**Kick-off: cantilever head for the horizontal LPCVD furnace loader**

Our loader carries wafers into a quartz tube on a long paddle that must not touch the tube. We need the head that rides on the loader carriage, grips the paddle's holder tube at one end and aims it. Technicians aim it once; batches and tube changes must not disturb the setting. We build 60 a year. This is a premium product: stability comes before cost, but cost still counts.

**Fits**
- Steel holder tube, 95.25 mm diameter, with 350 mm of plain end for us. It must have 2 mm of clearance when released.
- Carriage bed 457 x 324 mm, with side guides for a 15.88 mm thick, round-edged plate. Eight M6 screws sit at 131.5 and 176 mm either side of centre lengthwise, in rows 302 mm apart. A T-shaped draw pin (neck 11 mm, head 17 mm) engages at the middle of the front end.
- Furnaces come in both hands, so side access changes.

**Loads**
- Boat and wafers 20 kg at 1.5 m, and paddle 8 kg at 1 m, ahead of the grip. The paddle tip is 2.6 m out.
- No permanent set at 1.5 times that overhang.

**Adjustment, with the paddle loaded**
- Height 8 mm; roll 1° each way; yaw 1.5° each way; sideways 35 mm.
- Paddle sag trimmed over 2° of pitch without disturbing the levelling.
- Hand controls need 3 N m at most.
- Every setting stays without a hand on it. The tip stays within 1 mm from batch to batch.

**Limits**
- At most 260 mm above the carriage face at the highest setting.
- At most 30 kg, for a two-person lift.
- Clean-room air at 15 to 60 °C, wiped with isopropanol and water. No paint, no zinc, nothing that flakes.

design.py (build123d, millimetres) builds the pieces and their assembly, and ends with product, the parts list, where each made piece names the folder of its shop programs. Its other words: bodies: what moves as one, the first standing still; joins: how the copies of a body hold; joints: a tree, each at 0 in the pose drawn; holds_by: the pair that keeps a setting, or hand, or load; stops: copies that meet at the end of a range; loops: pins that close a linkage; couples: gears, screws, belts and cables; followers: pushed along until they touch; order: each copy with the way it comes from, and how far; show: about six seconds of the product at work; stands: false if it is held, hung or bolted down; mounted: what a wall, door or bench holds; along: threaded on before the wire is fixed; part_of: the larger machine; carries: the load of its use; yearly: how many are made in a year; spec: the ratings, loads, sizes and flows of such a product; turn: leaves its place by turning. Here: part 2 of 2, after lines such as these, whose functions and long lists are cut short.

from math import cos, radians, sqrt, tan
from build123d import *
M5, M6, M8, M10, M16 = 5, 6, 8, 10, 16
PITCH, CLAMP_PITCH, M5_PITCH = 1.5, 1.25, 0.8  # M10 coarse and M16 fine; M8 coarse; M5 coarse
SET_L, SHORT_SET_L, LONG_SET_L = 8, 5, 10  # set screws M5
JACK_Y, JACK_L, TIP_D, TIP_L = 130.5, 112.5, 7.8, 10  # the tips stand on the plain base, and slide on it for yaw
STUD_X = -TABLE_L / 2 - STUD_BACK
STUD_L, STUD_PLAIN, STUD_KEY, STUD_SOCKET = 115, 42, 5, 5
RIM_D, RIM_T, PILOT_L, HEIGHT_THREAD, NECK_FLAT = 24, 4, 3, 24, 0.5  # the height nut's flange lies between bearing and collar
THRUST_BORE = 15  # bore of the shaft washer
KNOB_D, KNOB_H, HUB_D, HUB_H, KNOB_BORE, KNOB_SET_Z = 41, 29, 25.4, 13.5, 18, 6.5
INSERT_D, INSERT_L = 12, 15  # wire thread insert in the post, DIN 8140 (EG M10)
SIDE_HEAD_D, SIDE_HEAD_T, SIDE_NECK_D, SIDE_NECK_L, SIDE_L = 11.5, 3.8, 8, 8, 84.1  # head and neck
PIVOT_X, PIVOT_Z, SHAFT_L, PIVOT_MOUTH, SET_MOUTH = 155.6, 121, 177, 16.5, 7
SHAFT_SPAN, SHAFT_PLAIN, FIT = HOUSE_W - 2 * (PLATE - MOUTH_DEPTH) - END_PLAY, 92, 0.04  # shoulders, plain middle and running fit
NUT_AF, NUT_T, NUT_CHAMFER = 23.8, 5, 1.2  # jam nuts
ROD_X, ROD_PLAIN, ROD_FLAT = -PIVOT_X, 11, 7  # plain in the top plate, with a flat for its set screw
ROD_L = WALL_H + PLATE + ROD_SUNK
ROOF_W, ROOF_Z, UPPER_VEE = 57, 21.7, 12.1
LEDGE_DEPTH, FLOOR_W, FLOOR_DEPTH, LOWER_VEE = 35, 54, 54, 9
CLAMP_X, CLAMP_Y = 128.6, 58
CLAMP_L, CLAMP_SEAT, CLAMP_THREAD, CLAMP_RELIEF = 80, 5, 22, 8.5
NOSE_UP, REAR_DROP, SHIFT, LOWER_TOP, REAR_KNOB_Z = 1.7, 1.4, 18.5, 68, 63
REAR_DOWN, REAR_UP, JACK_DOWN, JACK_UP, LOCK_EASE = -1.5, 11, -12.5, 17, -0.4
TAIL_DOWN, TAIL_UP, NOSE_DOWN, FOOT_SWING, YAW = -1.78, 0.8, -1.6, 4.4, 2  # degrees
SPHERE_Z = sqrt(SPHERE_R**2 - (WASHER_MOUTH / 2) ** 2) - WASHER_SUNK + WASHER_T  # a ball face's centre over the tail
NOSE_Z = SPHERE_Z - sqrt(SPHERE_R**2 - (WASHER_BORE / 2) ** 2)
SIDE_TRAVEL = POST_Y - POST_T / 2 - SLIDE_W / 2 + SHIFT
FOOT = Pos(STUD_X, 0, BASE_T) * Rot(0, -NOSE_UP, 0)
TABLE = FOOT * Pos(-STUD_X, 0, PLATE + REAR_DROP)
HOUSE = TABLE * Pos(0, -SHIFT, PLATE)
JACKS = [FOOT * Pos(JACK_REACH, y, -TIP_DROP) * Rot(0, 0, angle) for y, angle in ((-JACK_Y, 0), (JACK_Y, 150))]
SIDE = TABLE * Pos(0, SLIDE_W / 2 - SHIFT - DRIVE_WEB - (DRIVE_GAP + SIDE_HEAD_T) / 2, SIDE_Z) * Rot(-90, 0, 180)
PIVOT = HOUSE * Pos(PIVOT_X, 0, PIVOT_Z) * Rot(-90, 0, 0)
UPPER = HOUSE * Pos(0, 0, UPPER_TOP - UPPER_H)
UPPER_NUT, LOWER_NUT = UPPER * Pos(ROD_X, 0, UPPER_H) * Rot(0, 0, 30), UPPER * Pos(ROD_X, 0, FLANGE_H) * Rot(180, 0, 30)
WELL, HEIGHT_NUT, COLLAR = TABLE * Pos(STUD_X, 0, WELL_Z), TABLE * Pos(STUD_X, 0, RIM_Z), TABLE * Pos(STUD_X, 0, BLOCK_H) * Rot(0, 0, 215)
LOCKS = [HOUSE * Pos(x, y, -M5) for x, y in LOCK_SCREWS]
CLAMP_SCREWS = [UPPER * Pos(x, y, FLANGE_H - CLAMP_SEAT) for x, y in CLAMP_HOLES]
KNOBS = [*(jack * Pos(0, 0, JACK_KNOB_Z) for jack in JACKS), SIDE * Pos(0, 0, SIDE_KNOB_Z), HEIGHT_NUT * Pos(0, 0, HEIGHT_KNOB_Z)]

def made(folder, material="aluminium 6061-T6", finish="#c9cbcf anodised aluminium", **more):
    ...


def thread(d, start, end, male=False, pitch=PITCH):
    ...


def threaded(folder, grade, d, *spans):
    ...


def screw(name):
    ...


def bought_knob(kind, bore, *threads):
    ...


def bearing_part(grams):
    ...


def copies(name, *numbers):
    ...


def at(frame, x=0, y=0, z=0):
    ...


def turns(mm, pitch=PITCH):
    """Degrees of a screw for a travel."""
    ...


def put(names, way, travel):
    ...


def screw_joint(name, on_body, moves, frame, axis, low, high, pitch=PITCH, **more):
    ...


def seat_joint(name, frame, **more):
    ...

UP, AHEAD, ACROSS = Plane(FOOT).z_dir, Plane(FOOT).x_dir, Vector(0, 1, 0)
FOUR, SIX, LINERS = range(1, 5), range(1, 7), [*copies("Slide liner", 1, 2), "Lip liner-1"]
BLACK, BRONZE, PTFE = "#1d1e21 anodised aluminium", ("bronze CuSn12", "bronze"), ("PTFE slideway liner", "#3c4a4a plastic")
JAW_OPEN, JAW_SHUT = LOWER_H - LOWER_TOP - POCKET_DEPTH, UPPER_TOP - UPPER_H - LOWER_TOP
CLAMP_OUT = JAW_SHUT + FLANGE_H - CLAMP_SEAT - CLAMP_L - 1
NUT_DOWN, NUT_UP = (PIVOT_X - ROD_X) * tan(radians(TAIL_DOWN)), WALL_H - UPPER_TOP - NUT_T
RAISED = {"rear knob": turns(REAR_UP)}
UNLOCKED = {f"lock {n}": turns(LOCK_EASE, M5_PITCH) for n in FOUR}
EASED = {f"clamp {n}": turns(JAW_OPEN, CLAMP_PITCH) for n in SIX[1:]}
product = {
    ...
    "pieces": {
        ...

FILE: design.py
        "Drive block": made("drive_block", *BRONZE),
        "Height nut": made("height_nut", *BRONZE, threads=[thread(M10, [0, 0, -PILOT_L], [0, 0, HEIGHT_THREAD - PILOT_L])]),
        "Tilt nut": made("tilt_nut", *BRONZE, threads=[thread(M16, [0, 0, NOSE_Z], [0, 0, NUT_T])]),
        "Pivot sleeve": made("pivot_sleeve", *BRONZE),
        "Guide key": made("guide_key", *BRONZE),
        "Lock nut": made("lock_nut", *BRONZE),
        "Slide liner": made("slide_liner", *PTFE),
        "Lip liner": made("lip_liner", *PTFE),
        # 17-4PH is used as bought, in condition H1150
        "Jack screw": threaded("jack_screw", "17-4PH", M10, (TIP_L - TIP_D / 2, JACK_L - TIP_D / 2)),
        "Rear stud": threaded("rear_stud", "17-4PH", M10, (STUD_PLAIN, STUD_L)),
        "Side screw": threaded("side_screw", "17-4PH", M10, (SIDE_HEAD_T + SIDE_NECK_L, SIDE_L)),
        "Pivot shaft": threaded("pivot_shaft", "303", M16, (-SHAFT_SPAN / 2, -SHAFT_PLAIN / 2), (SHAFT_PLAIN / 2, SHAFT_SPAN / 2)),
        "Tilt rod": threaded("tilt_rod", "303", M16, (-ROD_L, -ROD_PLAIN)),
        "Seat washer": made("seat_washer", "stainless steel 303", "stainless steel"),
        "Jam nut": made("jam_nut", "stainless steel 303", "stainless steel", threads=[thread(M16, [0, 0, 0], [0, 0, NUT_T])]),
        "Knob": bought_knob("blind M10 stainless insert", M10, thread(M10, [0, 0, 0], [0, 0, KNOB_BORE])),
        "Through knob": bought_knob("stainless insert bored 15, drilled through", THRUST_BORE),
        "Thrust housing washer": bearing_part(8.9),
        "Thrust balls": bearing_part(6),
        "Thrust shaft washer": bearing_part(9.1),
        "Guide bush": {"bought": "wrapped composite bush 10 x 12 x 15, bronze-backed", "material": "bronze lined with PTFE", "finish": "bronze", "grams": 4},
        "Thread insert": {"bought": "wire thread insert DIN 8140 M10 x 15", "material": "phosphor bronze", "finish": "bronze", "grams": 3,
                          "threads": [thread(d, [0, 0, 0], [0, 0, INSERT_L], d == INSERT_D) for d in (M10, INSERT_D)]},
        "Clamp screw": {**screw("socket cap screw M8 x 80, fully threaded"), "threads": [thread(M8, [0, 0, 0], [0, 0, -CLAMP_L], True, CLAMP_PITCH)]},
        "Collar screw": {**screw("socket set screw M5 x 10, bronze-tipped"), "threads": [thread(M5, [0, 0, 0], [0, 0, -LONG_SET_L], True, M5_PITCH)]},
        "Keeper screw": screw("ISO4762 M8x30"),
        "Long screw": screw("ISO4762 M6x40"),
        "Block screw": screw("ISO4762 M6x30"),
        "Wall screw": screw("ISO4762 M6x20"),
        "Top screw": screw("ISO4762 M5x16"),
        "Long flat screw": screw("ISO10642 M6x30"),
        "Flat screw": screw("ISO10642 M6x20"),
        "Rod screw": screw("ISO10642 M8x25"),
        "Slide lock screw": screw("ISO4762 M5x20"),
        "Set screw": screw("ISO4026 M5x8"),
        "Short set screw": screw("ISO4026 M5x5"),
        "Foot pin": screw("ISO2338 3x20"),
        "Stop pin": screw("ISO2338 6x20"),
    },
    "bodies": {
        "base": ["Base plate-1", "Ball retainer-1", *copies("Flat screw", 1, 2)],
        "stud": ["Rear stud-1", "Foot pin-1"],
        "table": ["Levelling plate-1", "Guide key-1", "Front yoke-1", "Rear keeper-1", "Rear block-1", "Guide bush-1", "Lock collar-1", "Collar screw-1",
                  "Thrust housing washer-1", "Screw post-1", "Thread insert-1", "Flat screw-3", *copies("Thread bush", 1, 2),
                  *copies("Keeper screw", 1, 2), *copies("Long screw", *FOUR), *copies("Block screw", 1, 2), *copies("Long flat screw", 1, 2)],
        "rear knob": ["Height nut-1", "Thrust shaft washer-1", "Through knob-1", "Short set screw-1"],
        "balls": ["Thrust balls-1"],
        "near jack": ["Jack screw-1", "Knob-1", "Set screw-4"],
        "far jack": ["Jack screw-2", "Knob-2", "Set screw-5"],
        "side screw": ["Side screw-1", "Knob-3", "Set screw-6"],
        "housing": ["Slide plate-1", "Lip liner-1", "Top plate-1", "Tilt rod-1", "Rod screw-1", "Drive block-1", "Pivot shaft-1", "Pivot sleeve-1", *copies("Jam nut", 1, 2),
                    *copies("Slide liner", 1, 2), *copies("Side wall", 1, 2), *copies("Top screw", *SIX), *copies("Wall screw", *SIX),
                    *copies("Block screw", 3, 4), *copies("Set screw", 1, 2, 3)],
        **{f"lock {n}": [f"Slide lock screw-{n}"] for n in FOUR},
        **{f"lock nut {n}": [f"Lock nut-{n}"] for n in FOUR},
        "upper nut": ["Tilt nut-1"],
        "lower nut": ["Tilt nut-2"],
        "upper jaw": ["Upper jaw-1"],
        "upper seat": ["Seat washer-1"],
        "lower seat": ["Seat washer-2"],
        **{f"clamp {n}": [f"Clamp screw-{n}"] for n in SIX},
        "lower jaw": ["Lower jaw-1", "Stop pin-1"],
    },
    "joins": [["Thread bush-1", "Front yoke-1", "press"], ["Thread bush-2", "Front yoke-1", "press"], ["Guide bush-1", "Rear block-1", "press"],
              ["Guide key-1", "Levelling plate-1", "press"], ["Foot pin-1", "Rear stud-1", "press"], ["Stop pin-1", "Lower jaw-1", "press"],
              *[[liner, "Slide plate-1", "glue"] for liner in LINERS]],
    "joints": [
        # The table pitches on the near jack (tilt), and the far jack rolls it about the line from foot to near jack (turn)
        {"name": "foot", "type": "ball", "on": "base", "moves": "stud", "at": at(FOOT), "axis": list((JACKS[0].position - FOOT.position).normalized()),
         "range": {"tilt": [NOSE_DOWN - NOSE_UP, FOOT_SWING - NOSE_UP], "lean": [-1, 1], "turn": [-FOOT_SWING, FOOT_SWING]}},
        # The table rides up the stud with its nut, and swings about it for yaw; the jack tips' friction keeps that
        {"name": "rear", "type": "turn-slide", "on": "stud", "moves": "table", "at": at(TABLE, STUD_X), "axis": list(UP),
         "range": {"slide": [REAR_DOWN, REAR_UP], "turn": [-YAW, YAW]}},
        {"name": "rear knob", "type": "hinge", "on": "table", "moves": "rear knob", "at": at(HEIGHT_NUT), "axis": list(UP),
         "range": [turns(REAR_DOWN), turns(REAR_UP)], "holds_by": ["Collar screw-1", "Height nut-1"]},
        {"name": "balls", "type": "hinge", "on": "table", "moves": "balls", "at": at(WELL), "axis": list(UP)},
        # Backed out further, a jack leaves the base and at last its bush
        screw_joint("near jack", "table", "near jack", JACKS[0], -UP, JACK_DOWN, JACK_UP, after=RAISED),
        screw_joint("far jack", "table", "far jack", JACKS[1], -UP, JACK_DOWN, JACK_UP, after=RAISED),
        screw_joint("side screw", "table", "side screw", SIDE, ACROSS, 0, SIDE_TRAVEL, after=UNLOCKED),
        # The four lock screws are eased for a shift, then tightened to 3 N m, which clamps the slide down on its liners
        {"name": "shift", "type": "slide", "on": "table", "moves": "housing", "at": at(HOUSE), "axis": list(ACROSS), "range": [0, SIDE_TRAVEL],
         "holds_by": ["Lock nut-1", "Levelling plate-1"]},
        *[{"name": f"lock nut {n}", "type": "slide", "on": "housing", "moves": f"lock nut {n}", "at": at(place), "axis": list(UP), "range": [LOCK_EASE, 0]}
          for n, place in zip(FOUR, LOCKS)],
        *[screw_joint(f"lock {n}", f"lock nut {n}", f"lock {n}", place, -UP, LOCK_EASE, 0, M5_PITCH) for n, place in zip(FOUR, LOCKS)],
        screw_joint("upper nut", "housing", "upper nut", UPPER_NUT, UP, NUT_DOWN, NUT_UP, after={"lower nut": turns(NUT_DOWN - 1)}),
        screw_joint("lower nut", "housing", "lower nut", LOWER_NUT, UP, NUT_DOWN - 1, NUT_UP - 0.3, after={"upper nut": turns(NUT_UP)}),
        {"name": "tilt", "type": "hinge", "on": "housing", "moves": "upper jaw", "at": at(PIVOT), "axis": list(ACROSS), "range": [TAIL_DOWN, TAIL_UP]},
        seat_joint("upper seat", UPPER_NUT),
        seat_joint("lower seat", LOWER_NUT, after={"lower nut": turns(-1.5)}),
        # The holder is gripped at -3.8, with 5 N m on each screw; only empty jaws shut
        {"name": "grip", "type": "slide", "on": "upper jaw", "moves": "lower jaw", "at": at(UPPER), "axis": list(UP), "range": [JAW_OPEN, JAW_SHUT]},
        *[screw_joint(f"clamp {n}", "lower jaw", f"clamp {n}", place, -UP, CLAMP_OUT, JAW_SHUT, CLAMP_PITCH, comes_out=True,
                      after={"clamp 1": turns(JAW_SHUT, CLAMP_PITCH)} if n > 1 else EASED) for n, place in zip(SIX, CLAMP_SCREWS)],
    ],
    "loops": [
        # The side screw's head turns in the drive block's T-slot, and pushes or pulls it
        {"between": ["housing", "side screw"], "type": "slot", "at": at(SIDE, z=SIDE_HEAD_T), "axis": list(ACROSS), "along": list(UP)},
        # The paddle's overhang keeps the tail up against the upper nut; the lower nut is eased for a tilt, and then locks it
        {"between": ["upper seat", "upper nut"], "type": "ball", "at": at(UPPER_NUT, z=SPHERE_Z), "axis": list(UP)},
    ],
    "couples": [{"follows": "rear.slide", "drive": "rear knob", "ratio": PITCH / 360, "between": ["Rear stud-1", "Height nut-1"]}],
    "followers": [
        {"joint": "foot.tilt", "between": ["Jack screw-1", "Base plate-1"], "toward": -1},
        {"joint": "foot.turn", "between": ["Jack screw-2", "Base plate-1"], "toward": -1},
        *[{"joint": f"lock nut {n}", "between": [f"Slide lock screw-{n}", "Slide plate-1"], "toward": -1} for n in FOUR],
        # The lower jaw hangs on the heads of all six screws, which are turned together
        {"joint": "grip", "between": ["Clamp screw-1", "Upper jaw-1"], "toward": -1},
    ],
    "order": [  # threaded pieces are turned in along these ways
        put(["Base plate-1"], [0, 0, 1], 30),
        {"group": "stud", "steps": [{"put": ["Rear stud-1"]}, put(["Foot pin-1"], ACROSS, 25)]},
        put(["@stud"], [0, 0, 1], 20),
        put(["Ball retainer-1"], UP, 120),
        put(copies("Flat screw", 1, 2), [0, 0, 1], 25),
        {"group": "table", "steps": [
            {"put": ["Levelling plate-1"]},
            put(["Guide key-1"], UP, 10),
            {"group": "housing", "steps": [
                {"put": ["Upper jaw-1"]},
                put(["Pivot sleeve-1"], ACROSS, 110),
                put(["Pivot shaft-1"], ACROSS, 160),
                put(["Jam nut-1"], -ACROSS, 45),
                put(["Jam nut-2"], ACROSS, 45),
                put(["Seat washer-1"], UP, 15),
                {"group": "rod", "steps": [{"put": ["Tilt rod-1"]}, put(["Tilt nut-1"], -UP, 150)]},
                put(["@rod"], UP, 160),
                put(["Seat washer-2"], -UP, 140),
                put(["Tilt nut-2"], -UP, 140),
                {"group": "jaw", "steps": [{"put": ["Lower jaw-1"]}, put(["Stop pin-1"], -UP, 25)]},
                put(["@jaw"], -UP, 30),
                put(copies("Clamp screw", *SIX), UP, 100),
                put(["Side wall-1"], -ACROSS, 20),
                put(["Side wall-2"], ACROSS, 20),
                {"group": "slide", "steps": [{"put": ["Slide plate-1"]}, put(copies("Slide liner", 1, 2), -UP, 10), put(["Lip liner-1"], UP, 10)]},
                put(["@slide"], -UP, 20),
                put(copies("Wall screw", *SIX), -UP, 30),
                put(["Top plate-1"], UP, 20),
                put(copies("Top screw", *SIX), UP, 25),
                put(copies("Set screw", 1, 2), AHEAD, 12),
                put(["Set screw-3"], -AHEAD, 12),
                put(["Rod screw-1"], -UP, 30)]},
            put(["@housing"], UP, 20),
            put(copies("Lock nut", *FOUR), -UP, 15),
            put(copies("Slide lock screw", *FOUR), UP, 30),
            put(["Rear keeper-1"], -AHEAD, 30),
            put(copies("Keeper screw", 1, 2), UP, 35),
            {"group": "block", "steps": [
                {"put": ["Rear block-1"]},
                put(["Guide bush-1"], -UP, 20),
                {"group": "nut", "steps": [{"put": ["Height nut-1"]}, put(["Thrust housing washer-1", "Thrust balls-1", "Thrust shaft washer-1"], -UP, 12)]},
                put(["@nut"], UP, 20),
                put(["Lock collar-1"], UP, 55)]},
            put(["@block"], UP, 45),
            put(copies("Long flat screw", 1, 2), UP, 35),
            put(copies("Block screw", 1, 2), -AHEAD, 50),
            {"group": "yoke", "steps": [{"put": ["Front yoke-1"]}, put(copies("Thread bush", 1, 2), -UP, 25)]},
            put(["@yoke"], AHEAD, 40),
            put([*copies("Long screw", 1, 2), "Flat screw-3"], UP, 70),
            {"group": "post", "steps": [{"put": ["Screw post-1"]}, put(["Thread insert-1"], ACROSS, 20), put(["Side screw-1"], -ACROSS, 50)]},
            put(["@post"], UP, 170),
            put(["Drive block-1"], UP, 170),
            put([*copies("Long screw", 3, 4), *copies("Block screw", 3, 4)], UP, 50),
            put(copies("Jack screw", 1, 2), UP, 90)]},
        put(["@table"], UP, 125),  # its guide bush drops over the stud, and the height nut is turned on
        put([*copies("Knob", 1, 2), "Through knob-1"], UP, 45),
        put(["Knob-3"], ACROSS, 25),
        *[put([name], Plane(place).x_dir, 14) for name, place in zip([*copies("Set screw", 4, 5, 6), "Short set screw-1", "Collar screw-1"], [*KNOBS, COLLAR])],
    ],
    "stops": [
        {"joint": "shift", "at": SIDE_TRAVEL, "between": ["Slide plate-1", "Screw post-1"]},
        {"joint": "side screw", "at": 0, "between": ["Knob-3", "Screw post-1"]},
        {"joint": "grip", "at": JAW_SHUT, "between": ["Lower jaw-1", "Upper jaw-1"]},
        {"joint": "grip", "at": JAW_OPEN, "between": ["Lower jaw-1", "Slide plate-1"]},
        {"joint": "upper nut", "at": turns(NUT_UP), "between": ["Tilt nut-1", "Top plate-1"]},
    ],
    "carries": [{"on": ["Lower jaw-1"], "newtons": 275}],  # paddle, boat and wafers
    "spec": {
        "size": [470, 334, 213], "grams": 27000, "range_c": [15, 60],
        "mates": [["Lower jaw-1", "holder tube 95.25"], ["Base plate-1", "carriage guide 324 x 15.88"], ["Base plate-1", "M6"]],
        "loads": [  # 375 N m of overhang, as a couple on the ends of the jaws
            {"on": "Lower jaw-1", "newtons": 1500, "way": [0, 0, -1], "at": at(HOUSE, PIVOT_X, 0, LOWER_TOP - FLOOR_DEPTH)},
            {"on": "Upper jaw-1", "newtons": 1225, "way": [0, 0, 1], "at": at(UPPER, -CLAMP_X, 0, ROOF_Z)}],
        "work": [{"drive": "side screw", "by": "hand", "out": "shift", "travel": 40, "newtons": 800}],
    },
    "show": [
        {"move": {f"clamp {n}": turns(15, CLAMP_PITCH) for n in SIX}, "seconds": 1},
        {"move": UNLOCKED, "seconds": 0.25},
        {"move": {"side screw": turns(SIDE_TRAVEL)}, "seconds": 1.25},
        {"move": {"lower nut": turns(-5.5), "upper nut": turns(-5)}, "seconds": 1},
        {"move": RAISED, "seconds": 0.75},
        {"move": {"near jack": turns(15), "far jack": turns(15)}, "seconds": 1},
        {"move": {"rear.turn": YAW}, "seconds": 0.5},
    ],
}
